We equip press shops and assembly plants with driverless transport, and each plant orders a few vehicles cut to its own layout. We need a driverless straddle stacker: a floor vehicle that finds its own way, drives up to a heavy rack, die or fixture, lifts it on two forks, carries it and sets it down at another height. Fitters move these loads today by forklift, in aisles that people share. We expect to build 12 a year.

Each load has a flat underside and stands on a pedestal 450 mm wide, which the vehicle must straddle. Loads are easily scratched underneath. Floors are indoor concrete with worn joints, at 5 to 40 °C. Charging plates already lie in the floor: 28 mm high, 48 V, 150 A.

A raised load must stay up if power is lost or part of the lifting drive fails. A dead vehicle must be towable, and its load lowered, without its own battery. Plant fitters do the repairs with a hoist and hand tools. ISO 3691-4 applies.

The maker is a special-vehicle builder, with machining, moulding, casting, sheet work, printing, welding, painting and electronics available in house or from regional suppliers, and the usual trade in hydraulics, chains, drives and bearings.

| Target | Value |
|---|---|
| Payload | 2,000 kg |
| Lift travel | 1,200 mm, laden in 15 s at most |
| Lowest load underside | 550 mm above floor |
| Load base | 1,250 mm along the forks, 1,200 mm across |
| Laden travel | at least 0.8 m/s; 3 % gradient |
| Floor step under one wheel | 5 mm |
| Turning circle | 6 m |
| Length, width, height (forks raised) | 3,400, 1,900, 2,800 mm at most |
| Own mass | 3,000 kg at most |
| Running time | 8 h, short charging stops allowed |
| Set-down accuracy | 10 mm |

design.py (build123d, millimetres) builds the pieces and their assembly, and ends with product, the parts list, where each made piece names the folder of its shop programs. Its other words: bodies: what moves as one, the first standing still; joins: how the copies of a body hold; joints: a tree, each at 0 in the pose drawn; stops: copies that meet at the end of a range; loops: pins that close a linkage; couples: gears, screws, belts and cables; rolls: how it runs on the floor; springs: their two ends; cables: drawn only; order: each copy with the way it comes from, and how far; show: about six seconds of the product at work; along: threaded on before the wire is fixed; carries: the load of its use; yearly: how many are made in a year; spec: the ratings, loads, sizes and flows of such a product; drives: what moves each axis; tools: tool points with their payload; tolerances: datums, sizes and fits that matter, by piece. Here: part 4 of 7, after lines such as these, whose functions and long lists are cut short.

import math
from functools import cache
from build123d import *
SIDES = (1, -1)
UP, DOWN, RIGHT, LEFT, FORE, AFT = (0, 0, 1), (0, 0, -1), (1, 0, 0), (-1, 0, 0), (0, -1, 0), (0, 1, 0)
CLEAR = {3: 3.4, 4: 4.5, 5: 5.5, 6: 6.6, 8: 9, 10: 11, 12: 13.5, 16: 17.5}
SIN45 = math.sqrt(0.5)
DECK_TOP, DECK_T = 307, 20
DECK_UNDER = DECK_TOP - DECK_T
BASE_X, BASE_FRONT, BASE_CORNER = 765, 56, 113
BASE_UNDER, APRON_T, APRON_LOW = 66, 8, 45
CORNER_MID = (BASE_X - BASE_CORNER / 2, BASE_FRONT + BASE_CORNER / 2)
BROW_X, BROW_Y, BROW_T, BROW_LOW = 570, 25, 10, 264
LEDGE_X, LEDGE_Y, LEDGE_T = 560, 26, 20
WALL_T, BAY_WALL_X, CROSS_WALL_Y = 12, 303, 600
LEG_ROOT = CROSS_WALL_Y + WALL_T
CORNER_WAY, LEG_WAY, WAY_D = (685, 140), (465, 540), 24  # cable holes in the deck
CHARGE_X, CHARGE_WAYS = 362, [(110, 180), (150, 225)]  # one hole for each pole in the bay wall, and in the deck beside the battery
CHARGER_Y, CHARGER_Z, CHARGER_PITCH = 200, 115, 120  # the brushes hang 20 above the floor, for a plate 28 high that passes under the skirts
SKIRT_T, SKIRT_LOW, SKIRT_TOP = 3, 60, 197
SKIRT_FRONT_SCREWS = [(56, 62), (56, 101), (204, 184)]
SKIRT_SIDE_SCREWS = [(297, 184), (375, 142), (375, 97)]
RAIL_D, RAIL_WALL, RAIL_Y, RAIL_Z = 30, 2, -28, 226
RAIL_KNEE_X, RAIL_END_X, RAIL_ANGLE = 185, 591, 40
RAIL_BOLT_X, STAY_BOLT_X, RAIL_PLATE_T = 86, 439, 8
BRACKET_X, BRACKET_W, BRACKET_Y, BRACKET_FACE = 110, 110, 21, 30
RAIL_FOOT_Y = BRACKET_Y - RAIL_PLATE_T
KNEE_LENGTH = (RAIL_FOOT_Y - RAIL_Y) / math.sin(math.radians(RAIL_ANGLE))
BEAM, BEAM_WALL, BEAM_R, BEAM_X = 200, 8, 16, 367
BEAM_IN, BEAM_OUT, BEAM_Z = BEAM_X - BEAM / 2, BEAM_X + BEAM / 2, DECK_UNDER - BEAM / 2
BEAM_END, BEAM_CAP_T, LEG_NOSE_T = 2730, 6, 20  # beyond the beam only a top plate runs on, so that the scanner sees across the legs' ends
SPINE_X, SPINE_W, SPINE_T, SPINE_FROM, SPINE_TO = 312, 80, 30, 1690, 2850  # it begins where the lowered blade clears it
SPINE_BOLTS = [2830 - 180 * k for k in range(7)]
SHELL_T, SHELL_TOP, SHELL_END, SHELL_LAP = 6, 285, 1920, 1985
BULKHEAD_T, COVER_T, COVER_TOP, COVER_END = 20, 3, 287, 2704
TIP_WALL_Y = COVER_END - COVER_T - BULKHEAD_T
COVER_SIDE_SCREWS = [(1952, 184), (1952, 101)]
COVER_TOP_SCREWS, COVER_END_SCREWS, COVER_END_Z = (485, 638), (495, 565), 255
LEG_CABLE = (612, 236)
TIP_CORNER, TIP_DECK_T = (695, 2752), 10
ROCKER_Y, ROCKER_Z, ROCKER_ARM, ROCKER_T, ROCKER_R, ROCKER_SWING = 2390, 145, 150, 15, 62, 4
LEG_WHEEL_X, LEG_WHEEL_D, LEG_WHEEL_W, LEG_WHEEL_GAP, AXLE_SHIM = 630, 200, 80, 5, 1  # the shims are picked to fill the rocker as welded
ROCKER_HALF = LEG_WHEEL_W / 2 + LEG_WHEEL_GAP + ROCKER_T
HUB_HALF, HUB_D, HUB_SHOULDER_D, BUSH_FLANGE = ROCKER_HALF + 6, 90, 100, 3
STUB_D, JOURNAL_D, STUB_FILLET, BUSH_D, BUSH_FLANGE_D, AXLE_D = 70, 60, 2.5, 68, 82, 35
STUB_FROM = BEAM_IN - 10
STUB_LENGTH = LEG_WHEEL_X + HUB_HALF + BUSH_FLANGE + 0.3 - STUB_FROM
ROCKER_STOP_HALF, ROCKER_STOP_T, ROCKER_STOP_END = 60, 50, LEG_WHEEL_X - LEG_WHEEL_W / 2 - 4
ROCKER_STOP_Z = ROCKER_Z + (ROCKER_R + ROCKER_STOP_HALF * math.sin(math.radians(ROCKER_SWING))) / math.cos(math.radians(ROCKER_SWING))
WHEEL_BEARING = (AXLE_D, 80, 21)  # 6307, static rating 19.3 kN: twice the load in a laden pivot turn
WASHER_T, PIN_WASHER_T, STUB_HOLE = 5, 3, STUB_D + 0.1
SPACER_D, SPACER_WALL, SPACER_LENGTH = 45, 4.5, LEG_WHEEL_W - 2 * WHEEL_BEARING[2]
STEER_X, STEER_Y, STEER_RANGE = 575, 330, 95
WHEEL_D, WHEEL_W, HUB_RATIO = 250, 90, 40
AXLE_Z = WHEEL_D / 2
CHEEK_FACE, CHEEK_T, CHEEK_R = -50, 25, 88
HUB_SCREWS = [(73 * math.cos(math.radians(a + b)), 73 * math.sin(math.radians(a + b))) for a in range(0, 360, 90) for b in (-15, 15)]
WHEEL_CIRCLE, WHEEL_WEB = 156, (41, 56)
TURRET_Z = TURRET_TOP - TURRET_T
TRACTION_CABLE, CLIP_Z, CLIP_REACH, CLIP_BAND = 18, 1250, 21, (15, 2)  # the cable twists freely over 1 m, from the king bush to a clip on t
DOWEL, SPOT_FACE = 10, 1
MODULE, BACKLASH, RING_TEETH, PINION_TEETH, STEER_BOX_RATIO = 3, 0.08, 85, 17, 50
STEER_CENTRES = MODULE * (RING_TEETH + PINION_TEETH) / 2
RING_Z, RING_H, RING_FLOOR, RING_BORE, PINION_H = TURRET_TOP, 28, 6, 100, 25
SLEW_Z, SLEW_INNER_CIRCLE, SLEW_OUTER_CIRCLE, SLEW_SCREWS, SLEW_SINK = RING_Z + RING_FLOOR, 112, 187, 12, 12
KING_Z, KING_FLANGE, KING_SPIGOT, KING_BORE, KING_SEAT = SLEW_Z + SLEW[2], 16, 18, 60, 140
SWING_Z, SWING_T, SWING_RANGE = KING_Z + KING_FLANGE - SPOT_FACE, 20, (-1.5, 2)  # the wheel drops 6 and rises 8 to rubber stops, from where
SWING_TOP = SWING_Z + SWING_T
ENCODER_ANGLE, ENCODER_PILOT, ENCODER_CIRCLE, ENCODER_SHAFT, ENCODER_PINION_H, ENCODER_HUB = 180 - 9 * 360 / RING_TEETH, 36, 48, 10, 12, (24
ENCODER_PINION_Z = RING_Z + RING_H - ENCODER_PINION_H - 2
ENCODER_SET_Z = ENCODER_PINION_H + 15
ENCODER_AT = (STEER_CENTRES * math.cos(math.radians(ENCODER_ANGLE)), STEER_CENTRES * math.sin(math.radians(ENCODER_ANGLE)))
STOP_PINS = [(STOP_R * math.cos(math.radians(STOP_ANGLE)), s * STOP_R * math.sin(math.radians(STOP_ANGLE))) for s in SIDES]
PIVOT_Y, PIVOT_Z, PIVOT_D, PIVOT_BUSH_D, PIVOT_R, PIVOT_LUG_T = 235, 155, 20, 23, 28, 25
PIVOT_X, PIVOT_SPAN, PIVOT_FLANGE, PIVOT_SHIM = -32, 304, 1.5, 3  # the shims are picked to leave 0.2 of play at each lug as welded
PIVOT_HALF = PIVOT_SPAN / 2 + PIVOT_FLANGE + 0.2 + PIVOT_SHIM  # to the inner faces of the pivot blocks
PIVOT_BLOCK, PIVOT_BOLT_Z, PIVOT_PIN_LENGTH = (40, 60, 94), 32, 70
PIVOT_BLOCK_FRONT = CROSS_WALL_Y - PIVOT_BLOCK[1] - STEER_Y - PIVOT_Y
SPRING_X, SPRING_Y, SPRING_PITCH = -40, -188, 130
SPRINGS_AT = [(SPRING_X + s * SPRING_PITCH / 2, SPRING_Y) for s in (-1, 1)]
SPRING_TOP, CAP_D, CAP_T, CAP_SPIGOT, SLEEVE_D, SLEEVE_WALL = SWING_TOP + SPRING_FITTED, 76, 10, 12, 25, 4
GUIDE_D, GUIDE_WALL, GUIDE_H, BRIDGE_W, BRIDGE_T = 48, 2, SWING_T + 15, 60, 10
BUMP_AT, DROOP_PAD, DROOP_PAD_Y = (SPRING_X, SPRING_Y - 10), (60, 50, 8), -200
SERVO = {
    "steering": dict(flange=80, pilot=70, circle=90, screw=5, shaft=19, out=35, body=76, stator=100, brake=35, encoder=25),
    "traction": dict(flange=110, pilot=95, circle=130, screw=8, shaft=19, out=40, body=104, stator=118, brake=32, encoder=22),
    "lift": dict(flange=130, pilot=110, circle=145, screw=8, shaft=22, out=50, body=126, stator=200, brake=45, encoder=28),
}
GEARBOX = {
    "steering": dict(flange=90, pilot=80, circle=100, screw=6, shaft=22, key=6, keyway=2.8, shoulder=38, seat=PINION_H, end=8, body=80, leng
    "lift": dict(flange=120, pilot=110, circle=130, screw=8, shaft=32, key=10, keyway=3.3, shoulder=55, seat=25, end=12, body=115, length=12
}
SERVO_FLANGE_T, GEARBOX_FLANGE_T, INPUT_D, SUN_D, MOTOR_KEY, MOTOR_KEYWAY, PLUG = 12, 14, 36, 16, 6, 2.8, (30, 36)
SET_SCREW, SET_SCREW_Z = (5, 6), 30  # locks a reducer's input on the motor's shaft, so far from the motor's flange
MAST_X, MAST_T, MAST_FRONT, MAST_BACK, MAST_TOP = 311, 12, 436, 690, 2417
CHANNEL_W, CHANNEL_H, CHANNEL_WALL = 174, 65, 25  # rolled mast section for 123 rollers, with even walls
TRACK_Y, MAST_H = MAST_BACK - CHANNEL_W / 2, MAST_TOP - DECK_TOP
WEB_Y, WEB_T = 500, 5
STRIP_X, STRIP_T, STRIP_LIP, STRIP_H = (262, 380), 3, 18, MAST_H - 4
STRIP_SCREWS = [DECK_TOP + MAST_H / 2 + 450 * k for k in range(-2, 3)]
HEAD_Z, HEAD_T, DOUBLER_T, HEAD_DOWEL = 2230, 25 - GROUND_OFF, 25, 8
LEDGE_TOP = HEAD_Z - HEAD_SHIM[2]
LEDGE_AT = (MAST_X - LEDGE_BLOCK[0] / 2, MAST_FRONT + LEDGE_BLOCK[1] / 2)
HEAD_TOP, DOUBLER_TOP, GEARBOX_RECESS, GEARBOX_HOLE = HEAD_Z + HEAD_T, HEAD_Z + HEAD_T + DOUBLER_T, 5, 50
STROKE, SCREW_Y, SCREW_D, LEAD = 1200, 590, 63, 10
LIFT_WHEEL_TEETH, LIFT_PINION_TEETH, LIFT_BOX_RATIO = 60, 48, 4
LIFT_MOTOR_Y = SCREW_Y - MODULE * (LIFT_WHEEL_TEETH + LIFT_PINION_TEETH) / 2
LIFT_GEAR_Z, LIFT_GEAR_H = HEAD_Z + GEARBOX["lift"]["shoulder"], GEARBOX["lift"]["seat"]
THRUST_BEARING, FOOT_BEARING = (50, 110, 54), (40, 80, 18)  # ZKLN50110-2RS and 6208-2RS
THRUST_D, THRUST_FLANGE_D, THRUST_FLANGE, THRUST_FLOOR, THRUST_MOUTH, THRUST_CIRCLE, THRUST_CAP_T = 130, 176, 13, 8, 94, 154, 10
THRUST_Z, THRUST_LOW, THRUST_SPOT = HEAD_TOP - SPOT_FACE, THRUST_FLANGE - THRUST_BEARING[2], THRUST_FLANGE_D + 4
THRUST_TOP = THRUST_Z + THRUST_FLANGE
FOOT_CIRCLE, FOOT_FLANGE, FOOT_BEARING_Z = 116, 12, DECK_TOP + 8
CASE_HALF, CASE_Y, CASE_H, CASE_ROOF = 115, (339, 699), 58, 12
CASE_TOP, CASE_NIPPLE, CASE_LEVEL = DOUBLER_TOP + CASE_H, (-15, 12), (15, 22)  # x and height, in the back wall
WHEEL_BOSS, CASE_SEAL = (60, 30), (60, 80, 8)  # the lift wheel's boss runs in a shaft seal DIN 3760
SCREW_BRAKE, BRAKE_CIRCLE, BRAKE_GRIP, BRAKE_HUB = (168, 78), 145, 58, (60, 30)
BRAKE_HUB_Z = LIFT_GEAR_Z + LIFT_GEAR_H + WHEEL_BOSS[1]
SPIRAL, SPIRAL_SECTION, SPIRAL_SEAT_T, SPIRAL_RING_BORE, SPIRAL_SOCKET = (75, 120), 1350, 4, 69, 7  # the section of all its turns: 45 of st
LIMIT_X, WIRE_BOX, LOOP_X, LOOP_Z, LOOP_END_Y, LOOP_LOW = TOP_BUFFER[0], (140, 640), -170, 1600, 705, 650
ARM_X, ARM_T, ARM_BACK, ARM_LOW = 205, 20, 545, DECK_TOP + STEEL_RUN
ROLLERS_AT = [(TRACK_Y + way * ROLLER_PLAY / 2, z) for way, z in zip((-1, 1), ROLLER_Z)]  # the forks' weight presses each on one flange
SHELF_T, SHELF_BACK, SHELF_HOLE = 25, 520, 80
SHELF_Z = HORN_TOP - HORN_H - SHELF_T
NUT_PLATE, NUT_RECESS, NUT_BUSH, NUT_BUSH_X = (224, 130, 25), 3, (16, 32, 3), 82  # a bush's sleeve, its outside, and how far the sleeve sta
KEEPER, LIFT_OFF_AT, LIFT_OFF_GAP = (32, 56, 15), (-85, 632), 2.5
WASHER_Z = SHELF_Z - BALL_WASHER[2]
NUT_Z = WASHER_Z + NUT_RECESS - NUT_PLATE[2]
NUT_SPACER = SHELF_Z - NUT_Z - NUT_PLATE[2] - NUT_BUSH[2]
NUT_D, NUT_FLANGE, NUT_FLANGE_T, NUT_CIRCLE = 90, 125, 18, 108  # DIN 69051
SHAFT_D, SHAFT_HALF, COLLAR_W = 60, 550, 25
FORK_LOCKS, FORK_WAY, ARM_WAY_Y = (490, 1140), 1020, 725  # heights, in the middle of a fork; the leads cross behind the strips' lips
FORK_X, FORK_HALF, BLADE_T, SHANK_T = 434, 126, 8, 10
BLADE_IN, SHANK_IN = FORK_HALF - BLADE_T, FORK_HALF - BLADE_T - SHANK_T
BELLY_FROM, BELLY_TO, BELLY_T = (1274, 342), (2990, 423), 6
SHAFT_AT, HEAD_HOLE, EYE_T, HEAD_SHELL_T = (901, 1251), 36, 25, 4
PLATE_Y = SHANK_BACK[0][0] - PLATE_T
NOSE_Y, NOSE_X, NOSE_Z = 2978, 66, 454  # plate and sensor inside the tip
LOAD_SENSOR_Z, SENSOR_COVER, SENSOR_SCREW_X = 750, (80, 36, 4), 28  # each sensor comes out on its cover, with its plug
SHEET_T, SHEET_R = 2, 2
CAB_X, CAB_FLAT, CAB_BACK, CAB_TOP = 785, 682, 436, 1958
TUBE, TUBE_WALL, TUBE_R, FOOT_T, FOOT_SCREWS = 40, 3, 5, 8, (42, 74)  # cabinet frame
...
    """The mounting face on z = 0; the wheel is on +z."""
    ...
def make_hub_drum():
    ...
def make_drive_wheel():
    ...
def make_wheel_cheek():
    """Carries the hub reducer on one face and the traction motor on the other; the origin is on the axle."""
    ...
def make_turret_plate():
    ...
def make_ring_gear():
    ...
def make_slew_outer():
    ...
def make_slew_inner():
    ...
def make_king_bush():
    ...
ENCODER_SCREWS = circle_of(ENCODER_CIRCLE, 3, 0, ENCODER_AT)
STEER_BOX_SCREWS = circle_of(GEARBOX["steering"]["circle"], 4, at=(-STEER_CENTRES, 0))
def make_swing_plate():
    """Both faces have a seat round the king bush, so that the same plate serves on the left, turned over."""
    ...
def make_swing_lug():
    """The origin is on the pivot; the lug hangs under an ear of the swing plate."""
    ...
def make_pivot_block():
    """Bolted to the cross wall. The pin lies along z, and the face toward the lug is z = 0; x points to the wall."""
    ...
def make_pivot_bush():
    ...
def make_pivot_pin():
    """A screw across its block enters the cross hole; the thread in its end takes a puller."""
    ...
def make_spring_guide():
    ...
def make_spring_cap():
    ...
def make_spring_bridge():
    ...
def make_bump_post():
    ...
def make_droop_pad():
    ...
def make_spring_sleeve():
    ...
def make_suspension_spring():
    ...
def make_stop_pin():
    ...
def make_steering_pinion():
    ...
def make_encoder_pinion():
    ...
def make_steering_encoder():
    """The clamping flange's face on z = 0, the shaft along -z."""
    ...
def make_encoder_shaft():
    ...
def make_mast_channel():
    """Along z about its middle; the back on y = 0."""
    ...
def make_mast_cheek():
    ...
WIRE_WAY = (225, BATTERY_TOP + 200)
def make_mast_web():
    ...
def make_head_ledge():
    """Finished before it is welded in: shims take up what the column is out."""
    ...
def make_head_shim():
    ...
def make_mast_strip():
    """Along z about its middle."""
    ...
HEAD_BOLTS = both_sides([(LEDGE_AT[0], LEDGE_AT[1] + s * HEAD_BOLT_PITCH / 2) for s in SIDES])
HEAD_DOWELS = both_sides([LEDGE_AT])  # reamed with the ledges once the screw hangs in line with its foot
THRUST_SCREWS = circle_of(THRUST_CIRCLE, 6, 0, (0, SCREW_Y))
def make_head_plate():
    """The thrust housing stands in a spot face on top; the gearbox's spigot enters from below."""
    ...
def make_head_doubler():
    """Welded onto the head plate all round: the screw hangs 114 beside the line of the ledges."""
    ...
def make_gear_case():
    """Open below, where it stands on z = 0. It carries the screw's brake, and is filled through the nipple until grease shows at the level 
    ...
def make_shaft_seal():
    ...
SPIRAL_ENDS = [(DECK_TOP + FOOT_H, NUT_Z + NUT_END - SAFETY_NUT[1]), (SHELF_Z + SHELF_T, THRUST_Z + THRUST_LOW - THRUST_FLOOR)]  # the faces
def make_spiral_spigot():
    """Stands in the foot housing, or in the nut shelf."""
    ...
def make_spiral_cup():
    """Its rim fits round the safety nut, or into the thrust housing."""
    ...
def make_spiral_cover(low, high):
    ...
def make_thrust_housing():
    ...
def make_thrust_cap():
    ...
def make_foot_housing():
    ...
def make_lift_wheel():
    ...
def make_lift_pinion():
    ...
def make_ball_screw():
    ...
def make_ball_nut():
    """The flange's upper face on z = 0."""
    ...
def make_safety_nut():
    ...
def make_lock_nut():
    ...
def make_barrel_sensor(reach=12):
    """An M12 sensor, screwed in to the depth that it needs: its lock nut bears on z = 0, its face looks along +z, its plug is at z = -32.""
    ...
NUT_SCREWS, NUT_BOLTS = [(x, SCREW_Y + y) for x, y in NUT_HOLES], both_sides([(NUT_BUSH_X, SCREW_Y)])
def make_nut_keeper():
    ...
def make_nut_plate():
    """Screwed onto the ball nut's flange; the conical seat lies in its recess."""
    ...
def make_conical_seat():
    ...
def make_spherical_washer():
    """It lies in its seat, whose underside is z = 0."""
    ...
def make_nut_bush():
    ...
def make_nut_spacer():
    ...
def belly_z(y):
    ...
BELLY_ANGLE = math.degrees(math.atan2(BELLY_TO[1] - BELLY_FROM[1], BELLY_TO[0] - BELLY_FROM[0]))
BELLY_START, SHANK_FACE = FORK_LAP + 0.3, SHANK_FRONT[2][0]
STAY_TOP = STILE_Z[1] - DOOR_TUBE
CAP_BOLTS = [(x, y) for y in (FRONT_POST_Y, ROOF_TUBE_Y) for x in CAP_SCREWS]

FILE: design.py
@cache
def make_battery_track():
    """Its front end on y = 0."""
    (width, length, height), wall = RUNNER, RUNNER_WALL
    with BuildPart() as part:
        slab(box(-width / 2, width / 2, 0, length), 0, height - 6)
        cut(box(wall - width / 2, width / 2 - wall, 14, length), wall, height)
        rounds(RUNNER_ROLLER, wall - width / 2, width / 2 - wall, [(RUNNER_SCREWS[0] + (k - 0.5) * RUNNER_PITCH, height - RUNNER_ROLLER / 2) for k in range(6)], SIDE)
        holes(CLEAR[8], 0, wall, [(0, y) for y in RUNNER_SCREWS])
        holes(8, -14, 0, STOP_PLATE_SCREWS, FRONT)
    return part.part


@cache
def make_battery_stop():
    width, height, t = STOP_PLATE
    return plain_plate(box(-width / 2, width / 2, 4, 4 + height, 5), t, (CLEAR[8], STOP_PLATE_SCREWS), (12, [(0, PRESSURE_Z)]))


@cache
def make_battery_tray():
    x, front, back, height = BATTERY[0] / 2 + TRAY_PLAY + TRAY_T, RUNNER_FRONT - BATTERY_Y, TRAY_BACK + TRAY_T - BATTERY_Y, TRAY_H
    floor = [(px, py, 0) for px, py in box(-x, x, front, back)]
    walls = [[(s * x, front, 0), (s * x, back, 0), (s * x, back, height), (s * x, front, height)] for s in SIDES]
    with BuildPart() as part:
        folded(TRAY_T, 3, (0, 0, -1), [floor, *walls, [(px, back, pz) for px, pz in box(-x, x, 0, height)]])
        holes(20, 0, TRAY_T, centred(240, 260))  # plug welds
        holes(CLEAR[10], 0, TRAY_T, [(x, y - BATTERY_Y) for x, y in RUNNER_BOLTS])
    return part.part


@cache
def make_tray_pad():
    return plain_plate(centred(*TRAY_PAD[:2], 4), TRAY_PAD[2])


@cache
def make_battery_clamp():
    """Lies across the battery in front of its lifting eyes; the tray's walls keep it from shifting sideways."""
    return plain_plate(centred(2 * TIE_X + 30, 50, 8), CLAMP_T, (CLEAR[10], both_sides([(TIE_X, 0)])))


def gear_screws(kind, at=(0, 0)):
    return [(at[0], at[1] + s * (GEAR[kind][0][1] / 2 + GEAR_TAB)) for s in SIDES]


GEAR_SCREWS = [p for kind, (_, places) in GEAR.items() for at in places for p in gear_screws(kind, at)]
RAIL_SCREWS = [(x + s * (length / 2 - DIN_SCREWS), z) for (x, z), length in zip(DIN_RAILS, DIN_LENGTH) for s in SIDES]
UNIT_NUTS = GEAR_SCREWS + RAIL_SCREWS
BOARD_SCREWS = centred(*BOARD_HOLES, at=BOARD_AT)
BACKPLATE_BOLTS = [(x, z) for x in (INNER_POST_X, POST_X) for z in BACKPLATE_SCREWS]


def backplate_blank(side):
    slab(box(side * (INNER_POST_X - TUBE / 2), side * (POST_X + TUBE / 2), *BACKPLATE_Z, 6), 0, BACKPLATE_T)
    holes(CLEAR[6], 0, BACKPLATE_T, [(side * x, z) for x, z in BACKPLATE_BOLTS])
    holes(CLINCH[5][0], 0, BACKPLATE_T, [p for p in UNIT_NUTS if p[0] * side > 0])
    holes(WAY_D, 0, BACKPLATE_T, [(side * BACK_STOP[0], BACK_STOP[1] - 50)])


@cache
def make_power_backplate():
    with BuildPart() as part:
        backplate_blank(1)
    return part.part


@cache
def make_control_backplate():
    with BuildPart() as part:
        backplate_blank(-1)
        holes(4.2, 0, BACKPLATE_T, BOARD_SCREWS)
    return part.part


def terminal_strips(width, height, depth):
    for s in SIDES:
        slab(centred(width - 12, 12, at=(0, s * (height / 2 - 10))), depth, depth + 10)


@cache
def make_gear(kind):
    """A unit for the backplate, its back on z = 0, with a tab above and below and two terminal strips."""
    width, height, depth = GEAR[kind][0]
    with BuildPart() as part:
        slab(centred(width, height, 3), 0, depth)
        slab(centred(min(width, 60) - 16, height + 4 * GEAR_TAB, 4), 0, GEAR_TAB_T)
        terminal_strips(width, height, depth)
        if kind in ("isolator", "rescue"):
            rounds(40, depth, depth + 12)
            slab(centred(56, 12, 4), depth + 12, depth + 28)
        if kind == "inlet":
            rounds(30, depth, depth + 16)
        if kind in ("drive", "converter", "computer"):
            for k in range(-2, 3):
                cut(centred(width / 10, height - 60, at=(k * width / 6, 0)), depth - 8, depth)  # cooling fins
        holes(CLEAR[5], 0, GEAR_TAB_T, gear_screws(kind))
    return part.part


@cache
def make_din_rail(length):
    with BuildPart() as part:
        slab(symmetric([(13.5, 0), (13.5, 6.5), (17.5, 6.5), (17.5, 7.5), (12.5, 7.5), (12.5, 1)]), -length / 2, length / 2, SIDE)
        holes(CLEAR[5], 0, 1, both_sides([(length / 2 - DIN_SCREWS, 0)]))
    return part.part


@cache
def make_module(kind):
    """A module that clips onto 35 mm rail; z = 0 is the backplate."""
    width, height, depth = MODULES[kind][0]
    with BuildPart() as part:
        slab(centred(width, height, 3), 4, depth)
        cut(symmetric([(16, 4), (16, 6.5), (17.5, 6.5), (17.5, 7.5)]), -width, width, SIDE)
        terminal_strips(width, height, depth)
    return part.part


@cache
def make_distribution_board():
    return plain_plate(centred(*BOARD, 3), BOARD_T, (3.2, centred(*BOARD_HOLES)))


@cache
def make_charging_collector():
    """Its back on z = 0; two sprung copper brushes point at the floor."""
    with BuildPart() as part:
        slab(centred(CHARGER_PITCH + 30, 40, 4), 0, 8)
        slab(box(-45, 45, -70, 20, 4), 0, 90)
        for s in SIDES:
            slab(box(-35, 35, -95, -70), 45 + 22 * s - 12, 45 + 22 * s + 12)
        holes(CLEAR[8], 0, 8, both_sides([(CHARGER_PITCH / 2, 0)]))
    return part.part


# ======================================================================== Standard parts

def hexagon(flats, z0, z1, mode=Mode.ADD):
    slab(circle_of(flats / math.cos(math.radians(30)), 6, 0), z0, z1, mode=mode)


def shank(size, length):
    return [(0, -length), (size / 2, -length, 0.1 * size), (size / 2, 0)]


@cache
def make_cap_screw(size, length):
    head, key = {3: (5.5, 2.5), 4: (7, 3), 5: (8.5, 4), 6: (10, 5), 8: (13, 6), 10: (16, 8), 12: (18, 10), 16: (24, 14)}[size]
    with BuildPart() as part:
        turned([*shank(size, length), (head / 2, 0), (head / 2, size, 0.1 * size), (0, size)])
        hexagon(key, 0.45 * size, size, Mode.SUBTRACT)
    return part.part


@cache
def make_button_screw(size, length):
    head, height, key = {4: (7.6, 2.2, 2.5), 5: (9.5, 2.75, 3), 6: (10.5, 3.3, 4), 8: (14, 4.4, 5), 10: (17.5, 5.5, 6)}[size]
    with BuildPart() as part:
        turned([*shank(size, length), (head / 2, 0), (head / 2, 0.15 * height), (0.43 * head, 0.55 * height), (0.25 * head, height), (0, height)])
        hexagon(key, 0.35 * height, height, Mode.SUBTRACT)
    return part.part


@cache
def make_sunk_screw(size, length):
    with BuildPart() as part:
        turned([*shank(size, length)[:2], (size / 2, -0.62 * size), (1.12 * size, 0), (0, 0)])
        hexagon(5, -0.45 * size, 0, Mode.SUBTRACT)
    return part.part


@cache
def make_hex_bolt(length):
    with BuildPart() as part:
        turned([*shank(12, length), (0, 0)])
        hexagon(18, 0, 7.5)
    return part.part


@cache
def make_rod(size, length):
    return plain_turning([*shank(size, length), (0, 0)])


@cache
def make_tapping_screw():
    return plain_turning([(0, -9.5), (0.3, -9.5), (1.45, -7.2), (1.45, 0), (2.75, 0), (2.75, 2.4, 0.9), (0, 2.4)])


@cache
def make_clamp_nut():
    with BuildPart() as part:
        hexagon(16, 0, 8.4)
        turned([(0, 8.4), (7.5, 8.4), (7.5, 11.4, 1.1), (0, 11.4)])
        holes(10, 0, 11.4)
    return part.part


@cache
def make_hex_nut():
    with BuildPart() as part:
        hexagon(18, 0, 10.8)
        holes(12, 0, 10.8)
    return part.part


@cache
def make_clinch_nut(size):
    hole, body = CLINCH[size]
    return plain_turning([(size / 2, -0.9), (hole / 2, -0.9), (hole / 2, 0), (body / 2, 0), (body / 2, 2), (size / 2, 2)])


@cache
def make_rivet_nut(size):
    (hole, length), r = RIVET_NUT[size], size / 2
    return plain_turning([(r, -length), (hole / 2, -length, 0.5), (hole / 2, 0), (r + 0.1, 0), (r + 0.1, size * 1.5 - length), (r, size * 1.5 - length)])


@cache
def make_cable_bush(hole=WAY_D, bore=WAY_D - 4, lip=3):
    r, length = hole / 2, 8
    return plain_turning([(bore / 2, -length), (r, -length, 1), (r, 0), (r + lip, 0), (r + lip, 2, 1), (bore / 2, 2, 1)])


@cache
def make_dowel(diameter, length):
    return plain_turning([(0, 0), (diameter / 2, 0, 0.5), (diameter / 2, length, 0.5), (0, length)])


@cache
def make_grease_nipple():
    with BuildPart() as part:
        turned([*shank(6, 5.5), (2.4, 0), (2.4, 4.5), (3.25, 5.5), (3.25, 6.5), (2, 8), (0, 8)])
        hexagon(7, 0, 3)
    return part.part


@cache
def make_insert():
    return plain_turning([(3, -10), (3.5, -10), (3.5, 0), (3, 0)])


# ======================================================================== Places. In every list the right side comes first.

FLIP = Rot(0, 180, 0)


def aim(point, way):
    """A place whose z points the given way: for a screw, out of its hole."""
    return Plane(point, z_dir=way).location


def on_top(points, z, way=UP):
    return [aim((*p, z), way) for p in points]


def on_front(points, y, way=FORE):
    return [aim((x, y, z), way) for x, z in points]


def on_flanks(points, x, way=1):
    return [aim((s * x, *p), (s * way, 0, 0)) for s in SIDES for p in points]


def lying(z, t, x=0, y=0):
    """A flat plate from z to z + t, and the same plate turned over for the left side."""
    return [Pos(x, y, z), Pos(-x, y, z + t) * FLIP]


def lengthwise(x, t, y=0, z=0):
    """An upright plate from x to x + t, and its twin on the left."""
    return [Pos(px, y, z) * SIDE.location for px in (x, -x - t)]


def crosswise(y, t, x=0, z=0):
    """An upright plate from y to y + t, and the same plate turned round for the left side."""
    return [Pos(x, y + t, z) * FRONT.location, Pos(-x, y, z) * Rot(0, 0, 180) * FRONT.location]


def within(outer, inner):
    return [a * b for a in outer for b in inner]


def sidewise(places):
    """Places given by a function of the side."""
    return [at for s in SIDES for at in places(s)]


def steer(s, x, y, z):
    return Pos(s * (STEER_X + x), STEER_Y + y, z)


def servo_ends(axis, places):
    """Where a servomotor's brake and its encoder sit."""
    m = SERVO[axis]
    return within(places, [Pos(0, 0, -m["stator"])]), within(places, [Pos(0, 0, -m["stator"] - m["brake"])])


RAILS = [Pos(0, 0, RAIL_Z), Pos(0, 0, RAIL_Z) * FLIP]
KNEE_WAY = (math.cos(math.radians(RAIL_ANGLE)), -math.sin(math.radians(RAIL_ANGLE)), 0)
KNEE = Plane((RAIL_KNEE_X - KNEE_LENGTH * KNEE_WAY[0], RAIL_FOOT_Y, 0), x_dir=(-KNEE_WAY[1], KNEE_WAY[0], 0), z_dir=KNEE_WAY).location
LAMP_CORNER, SCANNER_CORNER = Pos(*CORNER_MID) * Rot(0, 0, -45), Pos(-CORNER_MID[0], CORNER_MID[1]) * Rot(0, 0, -135)
TIPS = [Pos(s * TIP_CORNER[0], TIP_CORNER[1]) * Rot(0, 0, 90 - 45 * s) for s in SIDES]
SCANNERS = [TIPS[0], SCANNER_CORNER]
NOSES = [(TIPS[0], TIP_DROP), (TIPS[1], TIP_DROP), (SCANNER_CORNER, 0)]


def window_places(corner, nose, drop):
    face = window_plane(nose, drop)
    other = Plane((nose[0], -nose[1], -drop), x_dir=(-1, -1, 0), z_dir=(-1, 1, 0))
    return [corner * face.offset(-WINDOW_T).location, corner * other.location]


def lamp_places(corner, nose, drop, window):
    x, z = lamp_board_at(window)
    middle = window_plane(nose, drop).from_local_coords((x, z, -POCKET_DEPTH))
    return [corner * Plane((middle.X, s * middle.Y, middle.Z), x_dir=(-s, 1, 0), z_dir=(1, s, 0)).location for s in SIDES]


LAMPS = [lamp_places(LAMP_CORNER, LAMP_SIDE_NOSE, 0, LAMP_SIDE_WINDOW)[0], lamp_places(LAMP_CORNER, LAMP_NOSE, 0, LAMP_WINDOW)[1], *[at for corner, drop in NOSES for at in lamp_places(corner, NOSE, drop, NOSE_WINDOW)]]
ROCKERS = [Plane((s * LEG_WHEEL_X, ROCKER_Y, ROCKER_Z), x_dir=UP, z_dir=(s, 0, 0)).location for s in SIDES]
GUSSETS = [Pos(s * x, CROSS_WALL_Y, BEAM_Z - (BEAM - BEAM_WALL) / 2) * Rot(0, 90 - 90 * s * way, 0) for s in SIDES for x, way in ((BAY_WALL_X + WALL_T, 1), (BAY_WALL_X, -1))]
JACK_PADS = [Pos(s * (BASE_X - SHELL_T), LEG_ROOT, BASE_UNDER + WALL_T / 2) * Rot(0, 90 - 90 * s, 0) * Rot(0, 0, 180) for s in SIDES]
LEG_WHEEL_AT = [(s * LEG_WHEEL_X, ROCKER_Y + e * ROCKER_ARM, LEG_WHEEL_D / 2) for s in SIDES for e in (-1, 1)]
LEG_WHEELS = [aim(p, (p[0], 0, 0)) for p in LEG_WHEEL_AT]


def both_ends(z):
    return [Pos(0, 0, z), FLIP * Pos(0, 0, z)]


TURRETS = [steer(s, 0, 0, 0) * Rot(0, 0, 90 - 90 * s) for s in SIDES]
HUBS = within(TURRETS, [Plane((CHEEK_FACE, 0, AXLE_Z), x_dir=UP, z_dir=RIGHT).location])
TRACTION_MOTORS = within(HUBS, [Pos(0, 0, -CHEEK_T)])
STEER_BOXES = within(TURRETS, [Pos(-STEER_CENTRES, 0, SWING_TOP) * Rot(180, 0, 0)])
STEER_MOTORS = [at * Pos(0, 0, -GEARBOX["steering"]["length"]) * Rot(0, 0, 45 * s) for s, at in zip(SIDES, STEER_BOXES)]
STEER_ENCODERS = [steer(s, *ENCODER_AT, SWING_TOP) * Rot(0, 0, 90 - 90 * s) for s in SIDES]
ENCODER_PINIONS = [steer(s, *ENCODER_AT, ENCODER_PINION_Z) * Rot(0, 0, 90 + s * (ENCODER_ANGLE + 90 + 2 * 360 / PINION_TEETH)) for s in SIDES]
PIVOTS = [steer(s, PIVOT_X, PIVOT_Y, PIVOT_Z) * SIDE.location for s in SIDES]
PIVOT_ENDS = within(PIVOTS, [Pos(0, 0, PIVOT_HALF), Rot(180, 0, 0) * Pos(0, 0, PIVOT_HALF)])
SPRINGS = sidewise(lambda s: [steer(s, *p, 0) for p in SPRINGS_AT])
BRIDGES = [steer(s, SPRING_X, SPRING_Y, SPRING_TOP + CAP_T) for s in SIDES]
SCREW_AXIS = Pos(0, SCREW_Y, 0)
LIFT_BOX = Pos(0, LIFT_MOTOR_Y, HEAD_Z)
LIFT_OUTPUT = LIFT_BOX * Rot(0, 0, 180 / LIFT_PINION_TEETH)
LIFT_MOTOR = LIFT_BOX * Pos(0, 0, -GEARBOX["lift"]["length"])
GEAR_ENDS = [(SCREW_Y, BRAKE_HUB_Z + BRAKE_HUB[1]), (LIFT_MOTOR_Y, LIFT_GEAR_Z + LIFT_GEAR_H)]
SET_SCREWS = [at * aim((-SERVO[axis]["shaft"] / 2 - SET_SCREW[1], 0, SET_SCREW_Z), LEFT) for axis, places in (("traction", TRACTION_MOTORS), ("steering", STEER_MOTORS), ("lift", [LIFT_MOTOR])) for at in places]
SET_SCREWS += [at * aim((0.01 - ENCODER_SHAFT / 2 - SET_SCREW[1], 0, ENCODER_SET_Z), LEFT) for at in ENCODER_PINIONS]
NIPPLES = [*within(ROCKERS, [aim((HUB_SHOULDER_D / 2, 0, 0), RIGHT)]), aim((0, SCREW_Y + NUT_CIRCLE / 2, NUT_Z - NUT_FLANGE_T), DOWN), aim((CASE_NIPPLE[0], CASE_Y[1], DOUBLER_TOP + CASE_NIPPLE[1]), AFT)]
ROLLERS = [Plane((s * (ARM_X + ARM_T), *at), x_dir=UP, z_dir=(s, 0, 0)).location for s in SIDES for at in ROLLERS_AT]
COLLARS = [Plane((s * x, *SHAFT_AT), x_dir=UP, z_dir=(s, 0, 0)).location for s in SIDES for x in (ARM_X + ARM_T, FORK_X - BLADE_IN - COLLAR_W)]
FORKS = [Pos(s * FORK_X, 0, 0) for s in SIDES]
BELLIES = [Pos(s * FORK_X, BELLY_START, belly_z(BELLY_START)) * Rot(BELLY_ANGLE, 0, 0) * at for s, at in zip(SIDES, lying(0, BELLY_T))]
SENSOR_COVERS = [Plane((s * x, y, z), x_dir=RIGHT, z_dir=AFT).location for s in SIDES for x, y, z in ((FORK_X + NOSE_X, NOSE_Y + BELLY_T, NOSE_Z), (FORK_X, SHANK_FACE, LOAD_SENSOR_Z))]
RUNNERS = [Pos(s * RUNNER_X, RUNNER_FRONT, DECK_TOP + TRAY_T) for s in SIDES]
DOOR_FRAME_Y = SHEET_T + DOOR_TUBE / 2
PANEL_Y = -POD_H - PANEL_T
DOOR_CORNERS = [door_corner_plane().location, Plane((-CAB_FLAT - SIN45, -SIN45, 0), x_dir=(-1, 1, 0), z_dir=(1, 1, 0)).location]
SIDE_STOP_AT = DOOR_CORNERS[1] * Pos(*SIDE_STOP) * FLIP
BACK_STOPS = on_front(both_sides([BACK_STOP]), CAB_BACK, AFT)
DOOR_RELEASES = on_front(both_sides([DOOR_RELEASE]), CAB_BACK, AFT)

STAY_WAYS = [Vector(s * (STAY_ON_FRAME[0] - STAY_ON_DOOR[0]), STAY_ON_FRAME[1] - STAY_ON_DOOR[1], 0).normalized() for s in SIDES]
STAY_PINS = sidewise(lambda s: [aim((s * x, y, STAY_TOP), DOWN) for x, y in (STAY_ON_DOOR, STAY_ON_FRAME)])
CLIPS = [Plane((s * POST_X, FRONT_POST_Y + TUBE / 2, CLIP_Z), x_dir=(-s, 0, 0), z_dir=AFT).location for s in SIDES]
SCREEN_PLACE = Pos(-SCREEN_AT[0], PANEL_Y, SCREEN_AT[1]) * FRONT.location
FANS = [Plane((s * FAN_AT[0], SHEET_T, FAN_AT[1]), x_dir=RIGHT, z_dir=AFT).location for s in SIDES]
COLLECTOR = Plane((BAY_WALL_X, CHARGER_Y, CHARGER_Z), x_dir=FORE, z_dir=LEFT).location
DOOR_LOCKS = [at for s in SIDES for at in (Pos(s * LOCK_X, LOCK_Y, DECK_TOP), Pos(s * LOCK_X, LOCK_Y, POST_TOP - FOOT_T) * FLIP)]
RIVET_NUTS = [
    *on_front(both_sides([(POST_X, z) for z in CLEAT_Z]), FRONT_POST_Y - TUBE / 2),
    *on_front(both_sides([(x, z) for x, _ in POST_FEET[1:] for z in BACKPLATE_SCREWS]), REAR_POST_Y - TUBE / 2),
    *on_front(both_sides([(x, z) for x, _ in POST_FEET[1:] for z in (BAY_SCREW_Z, *BACK_SCREWS)]), REAR_POST_Y + TUBE / 2, AFT),
    *on_top(CAP_BOLTS, POST_TOP + TUBE),
    *CLIPS,
]
TIE_LENGTH = 660


def control(name):
    return Pos(CONTROLS[name][0], PANEL_Y, CONTROLS[name][1]) * FRONT.location


def on_backplate(points, height=0):
    return [Pos(x, BACKPLATE_Y - height, z) * FRONT.location for x, z in points]


def hinge_places(rise, turn=0):
    """A leaf at each hinge; those on the left are turned over."""
    return [Pos(s * HINGE_AT[0], HINGE_AT[1], z + rise + HINGE_T * (s < 0)) * Rot(0, 90 - 90 * s, 0) * Rot(0, 0, turn) for s in SIDES for z in HINGE_Z]


def hinge_axes(rise):
    return [Pos(s * HINGE_AT[0], HINGE_AT[1], z + rise) for s in SIDES for z in HINGE_Z]


BUSHES = {  # by the copy that they sit in
    "Deck-1": on_top([*both_sides([CORNER_WAY, LEG_WAY]), *CHARGE_HOLES], DECK_TOP),
    "Bay wall-1": [aim((BAY_WALL_X, *p), LEFT) for p in CHARGE_WAYS],
    "Mast web-1": on_front([(LOOP_X, LOOP_Z), WIRE_WAY], WEB_Y),
    "Cross wall-1": on_front(both_sides([LEG_CABLE]), CROSS_WALL_Y),
    **{f"Tip wall-{k}": [at] for k, at in enumerate(on_front(both_sides([LEG_CABLE]), TIP_WALL_Y), 1)},
    **{f"Bulkhead-{k}": [at] for k, at in enumerate(on_front(both_sides([LEG_CABLE]), SHELL_END + BULKHEAD_T, AFT), 1)},
    **{f"{name} backplate-1": on_backplate([(s * BACK_STOP[0], BACK_STOP[1] - 50)]) for name, s in zip(("Power", "Control"), SIDES)},
    "Carriage plate-1": on_front(both_sides([(FORK_X, FORK_WAY)]), PLATE_Y),
    **{f"Carriage arm-{k}": [at] for k, at in enumerate(on_flanks([(ARM_WAY_Y, FORK_WAY)], ARM_X + ARM_T), 1)},
    "Nut shelf-1": on_top([(LOOP_X, LOOP_END_Y)], SHELF_Z + SHELF_T),
}
CABLE_BUSHES, BUSH_HOSTS = [at for places in BUSHES.values() for at in places], [host for host, places in BUSHES.items() for _ in places]

if __name__ == "__main__":
    assembly = Compound(children=[
        Pos(0, 0, DECK_UNDER) * make_deck(),  # Deck-1
        make_apron(),  # Apron-1
        crosswise(BROW_Y, BROW_T)[0] * make_brow(),  # Brow-1
        Pos(0, (LEDGE_Y + BASE_FRONT) / 2, BROW_LOW - LEDGE_T / 2) * make_ledge(),  # Ledge-1
        *[Pos(s * BRACKET_X, BASE_FRONT, BROW_LOW - LEDGE_T) * make_rail_bracket() for s in SIDES],  # Rail bracket
        *[at * make_bay_wall() for at in lengthwise(BAY_WALL_X, WALL_T)],  # Bay wall
        crosswise(CROSS_WALL_Y, WALL_T)[0] * make_cross_wall(),  # Cross wall-1
        *[at * make_root_gusset() for at in GUSSETS],  # Root gusset
        *[at * make_root_gusset() for at in JACK_PADS],  # Jack pad
        Pos(0, LEG_ROOT + BEAM / 2, BEAM_Z) * SIDE.location * make_cross_beam(),  # Cross beam-1
        Pos(BEAM_X, LEG_ROOT, BEAM_Z) * Rot(-90, 0, 0) * make_right_leg_beam(),  # Right leg beam-1
        Pos(-BEAM_X, LEG_ROOT, BEAM_Z) * Rot(-90, 0, 0) * make_left_leg_beam(),  # Left leg beam-1
        *[at * make_beam_cap() for at in crosswise(BEAM_END, BEAM_CAP_T, BEAM_X, BEAM_Z)],  # Beam cap
        *[at * make_leg_nose() for at in lying(DECK_UNDER - LEG_NOSE_T, LEG_NOSE_T)],  # Leg nose
        make_right_leg_shell(),  # Right leg shell-1
        make_left_leg_shell(),  # Left leg shell-1
        *[at * make_bulkhead() for at in crosswise(SHELL_END, BULKHEAD_T)],  # Bulkhead
        *[at * make_tip_wall() for at in crosswise(TIP_WALL_Y, BULKHEAD_T)],  # Tip wall
        *[at * make_tip_deck() for at in lying(HOLLOW_TOP - TIP_DECK_T, TIP_DECK_T)],  # Tip deck
        TIPS[0] * SIDE.offset(GUARD_BACK - TIP_DECK_T).location * make_scanner_seat(),  # Scanner seat-1
        *[at * make_stub_axle() for at in on_flanks([(ROCKER_Y, ROCKER_Z)], STUB_FROM)],  # Stub axle
        *[at * make_rocker_stop() for at in lying(ROCKER_STOP_Z, ROCKER_STOP_T, y=ROCKER_Y)],  # Rocker stop
        Pos(0, BATTERY_Y, DECK_TOP) * make_battery_tray(),  # Battery tray-1
        *[at * Rot(0, 0, 90) * make_mast_channel() for at in lying(DECK_TOP + MAST_H / 2, 0, MAST_X, TRACK_Y)],  # Mast channel
        *[at * make_mast_cheek() for at in lengthwise(MAST_X, MAST_T)],  # Mast cheek
        crosswise(WEB_Y, WEB_T)[0] * make_mast_web(),  # Mast web-1
        *[Pos(*p, LEDGE_TOP) * make_head_ledge() for p in both_sides([LEDGE_AT])],  # Head ledge
        *[Pos(s * SPINE_X, SPINE_FROM, DECK_UNDER) * make_spine() for s in SIDES],  # Spine
        *[at * make_cap_screw(12, 60) for at in on_top(both_sides([(SPINE_X, y) for y in SPINE_BOLTS]), DECK_UNDER + SPINE_T)],  # Spine bolt
        *[at * make_rivet_nut(12) for at in on_top(both_sides([(SPINE_X, y) for y in SPINE_BOLTS[1:]]), DECK_UNDER)],  # Spine nut
        *[at * make_mast_strip() for at in lying(DECK_TOP + MAST_H / 2, 0)],  # Mast strip
        *[at * make_button_screw(8, 12) for at in on_front(both_sides([(MAST_X - CHANNEL_WALL / 2, z) for z in STRIP_SCREWS]), MAST_BACK + STRIP_T, AFT)],  # Strip screw

        make_right_skirt(),  # Right skirt-1
        make_left_skirt(),  # Left skirt-1
        *[at * make_button_screw(6, 12) for at in on_front(both_sides(SKIRT_FRONT_SCREWS), BASE_FRONT - SKIRT_T) + on_flanks(SKIRT_SIDE_SCREWS, BASE_X + SKIRT_T)],  # Skirt screw
        make_right_leg_cover(),  # Right leg cover-1
        make_left_leg_cover(),  # Left leg cover-1
        *[at * make_button_screw(6, 12) for at in on_top(both_sides([(x, SHELL_END + BULKHEAD_T / 2) for x in COVER_TOP_SCREWS]), COVER_TOP) + on_flanks(COVER_SIDE_SCREWS, BASE_X + COVER_T) + on_front(both_sides([(x, COVER_END_Z) for x in COVER_END_SCREWS]), COVER_END, AFT)],  # Leg cover screw
        *[at * Plane((RAIL_KNEE_X, RAIL_Y, 0), x_dir=AFT, z_dir=RIGHT).location * make_rail_tube() for at in RAILS],  # Rail tube
        *[at * KNEE * make_rail_knee() for at in RAILS],  # Rail knee
        *[at * Pos(0, BRACKET_Y, 0) * FRONT.location * make_rail_foot() for at in RAILS],  # Rail foot
        *[at * make_rail_stay() for at in RAILS],  # Rail stay
        *[at * make_hex_bolt(25) for at in on_front(both_sides([(RAIL_BOLT_X, RAIL_Z)]), RAIL_FOOT_Y)],  # Rail bolt
        *[at * make_hex_bolt(30) for at in on_front(both_sides([(STAY_BOLT_X, RAIL_Z)]), BASE_FRONT - RAIL_PLATE_T)],  # Stay bolt
        *[at * make_hex_nut() for at in on_front(both_sides([(STAY_BOLT_X, RAIL_Z)]), BASE_FRONT + APRON_T, AFT)],  # Stay nut
        LAMP_CORNER * make_lamp_housing(),  # Lamp housing-1
        SCANNER_CORNER * make_scanner_housing(),  # Scanner housing-1
        *[at * make_tip_housing() for at in TIPS],  # Tip housing
        *[LAMP_CORNER * aim((0, *p), LEFT) * make_insert() for p in HOUSING_SCREWS],  # Housing insert
        *[LAMP_CORNER * aim((-APRON_T, *p), LEFT) * make_cap_screw(6, 16) for p in HOUSING_SCREWS],  # Housing screw
        *[SCANNER_CORNER * aim((0, *p), RIGHT) * make_nose_sleeve() for p in NOSE_SCREWS],  # Nose sleeve
        *[SCANNER_CORNER * aim((NOSE_PAD_T + NOSE_SLEEVE[2], *p), RIGHT) * make_cap_screw(6, 20) for p in NOSE_SCREWS],  # Nose screw
        *[at * Pos(0, 0, LID_Z) * make_tip_lid() for at in TIPS],  # Tip lid
        *[at * make_button_screw(6, 30) for at in within(TIPS, on_top(LID_SCREWS, LID_Z + LID_T))],  # Lid screw
        window_places(LAMP_CORNER, LAMP_SIDE_NOSE, 0)[0] * make_side_window(),  # Side window-1
        window_places(LAMP_CORNER, LAMP_NOSE, 0)[1] * make_lamp_window(),  # Lamp window-1
        *[at * make_nose_window() for corner, drop in NOSES for at in window_places(corner, NOSE, drop)],  # Nose window
        *[at * make_lamp_board() for at in LAMPS],  # Lamp board
        *[at * make_tapping_screw() for at in within(LAMPS, [Pos(x, 0, BOARD_T) for x in LAMP_HOLES])],  # Lamp screw
        *[at * make_scanner_guard() for at in SCANNERS],  # Scanner guard
        SCANNER_CORNER * SIDE.location * make_guard_spacer(),  # Guard spacer-1
        *[at * make_button_screw(8, 16) for at in within(SCANNERS, [aim((GUARD_BACK + GUARD_T, *p), RIGHT) for p in GUARD_SCREWS])],  # Guard screw
        *[at * make_cable_bush() for at in within(SCANNERS, [aim((GUARD_BACK + GUARD_T, *GUARD_WAY), RIGHT)]) + within([LAMP_CORNER, SCANNER_CORNER], [aim((-APRON_T, *GUARD_WAY), LEFT)])],  # Guard bush
        *[at * Pos(SCANNER_X, 0, 0) * make_scanner() for at in SCANNERS],  # Safety scanner
        *[at * make_button_screw(5, 12) for at in within(SCANNERS, on_front(SCANNER_SCREWS, -GUARD_HALF) + on_front(SCANNER_SCREWS, GUARD_HALF, AFT))],  # Scanner screw

        *[Pos(s * LEG_WHEEL_X + x, ROCKER_Y, ROCKER_Z) * SIDE.location * make_rocker_plate() for s in SIDES for x in (-ROCKER_HALF, ROCKER_HALF - ROCKER_T)],  # Rocker plate
        *[at * make_rocker_hub() for at in ROCKERS],  # Rocker hub
        *[at * make_rocker_bush() for at in within(ROCKERS, both_ends(HUB_HALF))],  # Rocker bush
        *[at * make_grease_nipple() for at in NIPPLES],  # Grease nipple
        *[at * make_stub_washer() for at in on_flanks([(ROCKER_Y, ROCKER_Z)], STUB_FROM + STUB_LENGTH)],  # Stub washer
        *[at * make_hex_bolt(25) for at in on_flanks([(ROCKER_Y, ROCKER_Z)], STUB_FROM + STUB_LENGTH + WASHER_T)],  # Stub bolt
        *[at * make_leg_wheel() for at in LEG_WHEELS],  # Leg wheel
        *[at * make_tyre(LEG_WHEEL_D, LEG_WHEEL_W) for at in LEG_WHEELS],  # Leg tyre
        *[at * make_outer_ring(WHEEL_BEARING) for at in within(LEG_WHEELS, both_ends(SPACER_LENGTH / 2))],  # Wheel bearing outer
        *[at * make_inner_ring(WHEEL_BEARING) for at in within(LEG_WHEELS, both_ends(SPACER_LENGTH / 2))],  # Wheel bearing inner
        *[at * Pos(0, 0, -SPACER_LENGTH / 2) * make_wheel_spacer() for at in LEG_WHEELS],  # Wheel spacer
        *[at * make_wheel_shim() for at in within(LEG_WHEELS, both_ends(LEG_WHEEL_W / 2))],  # Wheel shim
        *[at * plain_ring(AXLE_D, SPACER_D, AXLE_SHIM) for at in within(LEG_WHEELS, both_ends(LEG_WHEEL_W / 2 + LEG_WHEEL_GAP - AXLE_SHIM))],  # Axle shim
        *[at * make_wheel_axle() for at in LEG_WHEELS],  # Wheel axle
        *[at * make_axle_washer() for at in within(LEG_WHEELS, both_ends(ROCKER_HALF))],  # Axle washer
        *[at * make_hex_bolt(25) for at in within(LEG_WHEELS, both_ends(ROCKER_HALF + WASHER_T))],  # Axle bolt

        *[at * Pos(0, 0, TURRET_Z) * make_turret_plate() for at in TURRETS],  # Turret plate
        *[at * Pos(CHEEK_FACE - CHEEK_T, 0, AXLE_Z) * SIDE.location * make_wheel_cheek() for at in TURRETS],  # Wheel cheek
        *[at * make_hub_case() for at in HUBS],  # Hub reducer case
        *[at * make_hub_drum() for at in HUBS],  # Hub reducer drum
        *[at * make_sun("traction", CHEEK_T + 84) for at in TRACTION_MOTORS],  # Hub reducer sun
        *[at * make_cap_screw(8, 40) for at in within(TRACTION_MOTORS, on_top(HUB_SCREWS, 0, DOWN))],  # Hub screw
        *[at * make_drive_wheel() for at in HUBS],  # Drive wheel
        *[at * Pos(0, 0, -CHEEK_FACE) * make_tyre(WHEEL_D, WHEEL_W) for at in HUBS],  # Drive tyre
        *[at * make_cap_screw(10, 30) for at in within(HUBS, on_top(circle_of(WHEEL_CIRCLE, 6, 0), WHEEL_WEB[1]))],  # Wheel screw
        *[at * make_stator("traction") for at in TRACTION_MOTORS],  # Traction stator
        *[at * make_rotor("traction") for at in TRACTION_MOTORS],  # Traction rotor
        *[at * make_brake("traction") for at in servo_ends("traction", TRACTION_MOTORS)[0]],  # Traction brake
        *[at * make_motor_encoder("traction") for at in servo_ends("traction", TRACTION_MOTORS)[1]],  # Traction encoder
        *[at * make_cap_screw(8, 25) for at in within(TRACTION_MOTORS, on_top(circle_of(SERVO["traction"]["circle"], 4), -SERVO_FLANGE_T, DOWN))],  # Traction motor screw
        *[at * Pos(0, 0, RING_Z) * make_ring_gear() for at in TURRETS],  # Ring gear
        *[at * make_dowel(DOWEL, 20) for at in within(TURRETS, on_top(RING_DOWELS, SLEW_Z - 20.5))],  # Ring dowel
        *[at * Pos(0, 0, SLEW_Z) * make_slew_outer() for at in TURRETS],  # Slewing bearing outer
        *[at * Pos(0, 0, SLEW_Z) * make_slew_inner() for at in TURRETS],  # Slewing bearing inner
        *[at * make_cap_screw(8, 35) for at in within(TURRETS, on_top(RING_SCREWS, KING_Z - SLEW_SINK))],  # Ring screw
        *[at * Pos(0, 0, KING_Z) * make_king_bush() for at in TURRETS],  # King bush
        *[at * Pos(0, 0, KING_Z + KING_FLANGE + KING_SPIGOT) * make_cable_bush(KING_BORE, TRACTION_CABLE + 2, 7) for at in TURRETS],  # King grommet
        *[at * make_cap_screw(8, 55) for at in within(TURRETS, on_top(KING_SCREWS, SWING_TOP - SPOT_FACE))],  # King screw
        *[at * make_swing_plate() for at in lying(SWING_Z, SWING_T, STEER_X, STEER_Y)],  # Swing plate
        *[at * Pos(0, 0, z) * make_swing_lug() for at in PIVOTS for z in (PIVOT_SPAN / 2 - PIVOT_LUG_T, -PIVOT_SPAN / 2)],  # Swing lug
        *[at * make_pivot_bush() for at in within(PIVOTS, both_ends(PIVOT_SPAN / 2))],  # Pivot bush
        *[at * make_pivot_block() for at in PIVOT_ENDS],  # Pivot block
        *[at * make_cap_screw(12, 80) for at in on_front(PIVOT_BOLTS, CROSS_WALL_Y - PIVOT_BLOCK[1])],  # Pivot bolt
        *[at * Pos(0, 0, -PIVOT_SHIM) * plain_ring(PIVOT_D, 28, PIVOT_SHIM) for at in PIVOT_ENDS],  # Pivot shim
        *[at * make_pivot_pin() for at in PIVOT_ENDS],  # Pivot pin
        *[at * aim((PIVOT_BLOCK_FRONT, 0, PIVOT_BLOCK[0] / 2), LEFT) * make_cap_screw(8, 30) for at in PIVOT_ENDS],  # Pivot screw
        *[at * Pos(0, 0, SWING_Z) * make_spring_guide() for at in SPRINGS],  # Spring guide
        *[at * Pos(0, 0, DECK_TOP) * make_spring_sleeve() for at in SPRINGS],  # Spring sleeve
        *[at * Pos(0, 0, SWING_TOP) * make_suspension_spring() for at in SPRINGS],  # Suspension spring
        *[at * Pos(0, 0, SPRING_TOP) * make_spring_cap() for at in SPRINGS],  # Spring cap
        *[at * make_spring_bridge() for at in BRIDGES],  # Spring bridge
        *[at * Pos(0, 0, SPRING_TOP + CAP_T + BRIDGE_T) * make_cap_screw(16, 220) for at in SPRINGS],  # Spring bolt
        *[steer(s, *BUMP_AT, SWING_TOP) * make_bump_post() for s in SIDES],  # Bump post
        *[steer(s, SPRING_X, DROOP_PAD_Y, DECK_TOP) * make_droop_pad() for s in SIDES],  # Droop pad
        *[steer(s, *p, SWING_TOP) * make_stop_pin() for s in SIDES for p in STOP_PINS],  # Stop pin
        *[at * make_gearbox("steering") for at in STEER_BOXES],  # Steering gearbox case
        *[at * make_gearbox_output("steering") for at in STEER_BOXES],  # Steering gearbox output
        *[at * make_sun("steering", SERVO["steering"]["out"] + 30) for at in STEER_MOTORS],  # Steering gearbox sun
        *[steer(s, *p, SWING_TOP + GEARBOX_FLANGE_T) * make_cap_screw(6, 30) for s in SIDES for p in STEER_BOX_SCREWS],  # Steering gearbox screw
        *[at * Pos(0, 0, GEARBOX["steering"]["shoulder"]) * make_steering_pinion() for at in STEER_BOXES],  # Steering pinion
        *[at * Pos(0, 0, GEARBOX["steering"]["shoulder"] + PINION_H) * make_pin_washer() for at in STEER_BOXES],  # Pinion washer
        *[at * Pos(0, 0, GEARBOX["steering"]["shoulder"] + PINION_H + PIN_WASHER_T) * make_cap_screw(8, 20) for at in STEER_BOXES],  # Pinion screw
        *[at * make_stator("steering") for at in STEER_MOTORS],  # Steering stator
        *[at * make_rotor("steering") for at in STEER_MOTORS],  # Steering rotor
        *[at * make_brake("steering") for at in servo_ends("steering", STEER_MOTORS)[0]],  # Steering brake
        *[at * make_motor_encoder("steering") for at in servo_ends("steering", STEER_MOTORS)[1]],  # Steering motor encoder
        *[at * make_cap_screw(5, 25) for at in within(STEER_MOTORS, on_top(circle_of(SERVO["steering"]["circle"], 4), -SERVO_FLANGE_T, DOWN))],  # Steering motor screw
        *[at * make_steering_encoder() for at in STEER_ENCODERS],  # Angle encoder

        *[at * make_encoder_shaft() for at in STEER_ENCODERS],  # Angle encoder shaft
        *[steer(s, *p, SWING_Z) * FLIP * make_cap_screw(4, 30) for s in SIDES for p in ENCODER_SCREWS],  # Encoder screw
        *[at * make_encoder_pinion() for at in ENCODER_PINIONS],  # Encoder pinion
        *[at * make_rod(*SET_SCREW) for at in SET_SCREWS],  # Set screw

        SCREW_AXIS * Pos(0, 0, DECK_TOP) * make_foot_housing(),  # Foot housing-1
        *[at * make_cap_screw(10, 30) for at in on_top(circle_of(FOOT_CIRCLE, 4, at=(0, SCREW_Y)), DECK_TOP + FOOT_FLANGE)],  # Foot housing screw
        SCREW_AXIS * Pos(0, 0, FOOT_BEARING_Z) * make_grooved_ring(FOOT_BEARING, True),  # Foot bearing outer-1
        SCREW_AXIS * Pos(0, 0, FOOT_BEARING_Z) * make_grooved_ring(FOOT_BEARING, False),  # Foot bearing inner-1
        SCREW_AXIS * make_ball_screw(),  # Ball screw-1
        SCREW_AXIS * Pos(0, 0, NUT_Z) * make_ball_nut(),  # Ball nut-1
        SCREW_AXIS * Pos(0, 0, NUT_Z) * make_safety_nut(),  # Safety nut-1
        SCREW_AXIS * Pos(0, 0, NUT_Z) * make_nut_plate(),  # Nut plate-1
        *[at * make_cap_screw(10, 35) for at in on_top(NUT_SCREWS, NUT_Z - NUT_FLANGE_T, DOWN)],  # Nut screw
        SCREW_AXIS * Pos(0, 0, WASHER_Z) * make_conical_seat(),  # Conical seat-1
        SCREW_AXIS * Pos(0, 0, WASHER_Z) * make_spherical_washer(),  # Spherical washer-1
        *[at * make_nut_bush() for at in on_top(NUT_BOLTS, NUT_Z)],  # Nut bush
        *[at * make_nut_spacer() for at in on_top(NUT_BOLTS, SHELF_Z - NUT_SPACER)],  # Nut spacer
        *[Pos(*p, NUT_Z - NUT_BUSH[2] - KEEPER[2]) * make_nut_keeper() for p in NUT_BOLTS],  # Nut keeper
        *[at * make_cap_screw(10, 90) for at in on_top(NUT_BOLTS, NUT_Z - NUT_BUSH[2] - KEEPER[2], DOWN)],  # Nut bolt
        aim((*LIFT_OFF_AT, SHELF_Z), DOWN) * make_barrel_sensor(SHELF_Z - NUT_Z - NUT_PLATE[2] - LIFT_OFF_GAP),  # Lift-off switch-1
        *[SCREW_AXIS * Pos(0, 0, low) * make_spiral_spigot() for low, _ in SPIRAL_ENDS],  # Spiral spigot
        *[SCREW_AXIS * Pos(0, 0, high) * make_spiral_cup() for _, high in SPIRAL_ENDS],  # Spiral cup
        SCREW_AXIS * Pos(0, 0, SPIRAL_ENDS[0][0] + SPIRAL_SEAT_T) * make_spiral_cover(*SPIRAL_ENDS[0]),  # Lower spiral spring-1
        SCREW_AXIS * Pos(0, 0, SPIRAL_ENDS[1][0] + SPIRAL_SEAT_T) * make_spiral_cover(*SPIRAL_ENDS[1]),  # Upper spiral spring-1
        *[Pos(*p, LEDGE_TOP) * make_head_shim() for p in HEAD_BOLTS],  # Head shim
        Pos(0, 0, HEAD_Z) * make_head_plate(),  # Head plate-1
        Pos(0, 0, HEAD_TOP) * make_head_doubler(),  # Head doubler-1
        *[at * make_cap_screw(12, 70) for at in on_top(HEAD_BOLTS, DOUBLER_TOP)],  # Head bolt
        *[at * make_dowel(HEAD_DOWEL, 40) for at in on_top(HEAD_DOWELS, HEAD_Z - 20)],  # Head dowel
        SCREW_AXIS * Pos(0, 0, THRUST_Z) * make_thrust_housing(),  # Thrust housing-1
        SCREW_AXIS * Pos(0, 0, THRUST_TOP) * make_thrust_cap(),  # Thrust cap-1
        *[at * make_button_screw(10, 40) for at in on_top(THRUST_SCREWS, THRUST_TOP + THRUST_CAP_T)],  # Thrust screw
        SCREW_AXIS * Pos(0, 0, THRUST_Z + THRUST_LOW) * make_outer_ring(THRUST_BEARING),  # Thrust bearing outer-1
        SCREW_AXIS * Pos(0, 0, THRUST_Z + THRUST_LOW) * make_inner_ring(THRUST_BEARING),  # Thrust bearing inner-1
        SCREW_AXIS * Pos(0, 0, THRUST_TOP) * make_lock_nut(),  # Lock nut-1
        SCREW_AXIS * Pos(0, 0, LIFT_GEAR_Z) * make_lift_wheel(),  # Lift wheel-1
        LIFT_OUTPUT * Pos(0, 0, GEARBOX["lift"]["shoulder"]) * make_lift_pinion(),  # Lift pinion-1
        *[Pos(0, y, z) * make_axle_washer() for y, z in GEAR_ENDS],  # Gear washer
        *[Pos(0, y, z + WASHER_T) * make_hex_bolt(25) for y, z in GEAR_ENDS],  # Gear bolt
        Pos(0, 0, DOUBLER_TOP) * make_gear_case(),  # Gear case-1
        SCREW_AXIS * Pos(0, 0, CASE_TOP - CASE_SEAL[2]) * make_shaft_seal(),  # Shaft seal-1
        aim((CASE_LEVEL[0], CASE_Y[1], DOUBLER_TOP + CASE_LEVEL[1]), AFT) * make_button_screw(6, 10),  # Level screw-1
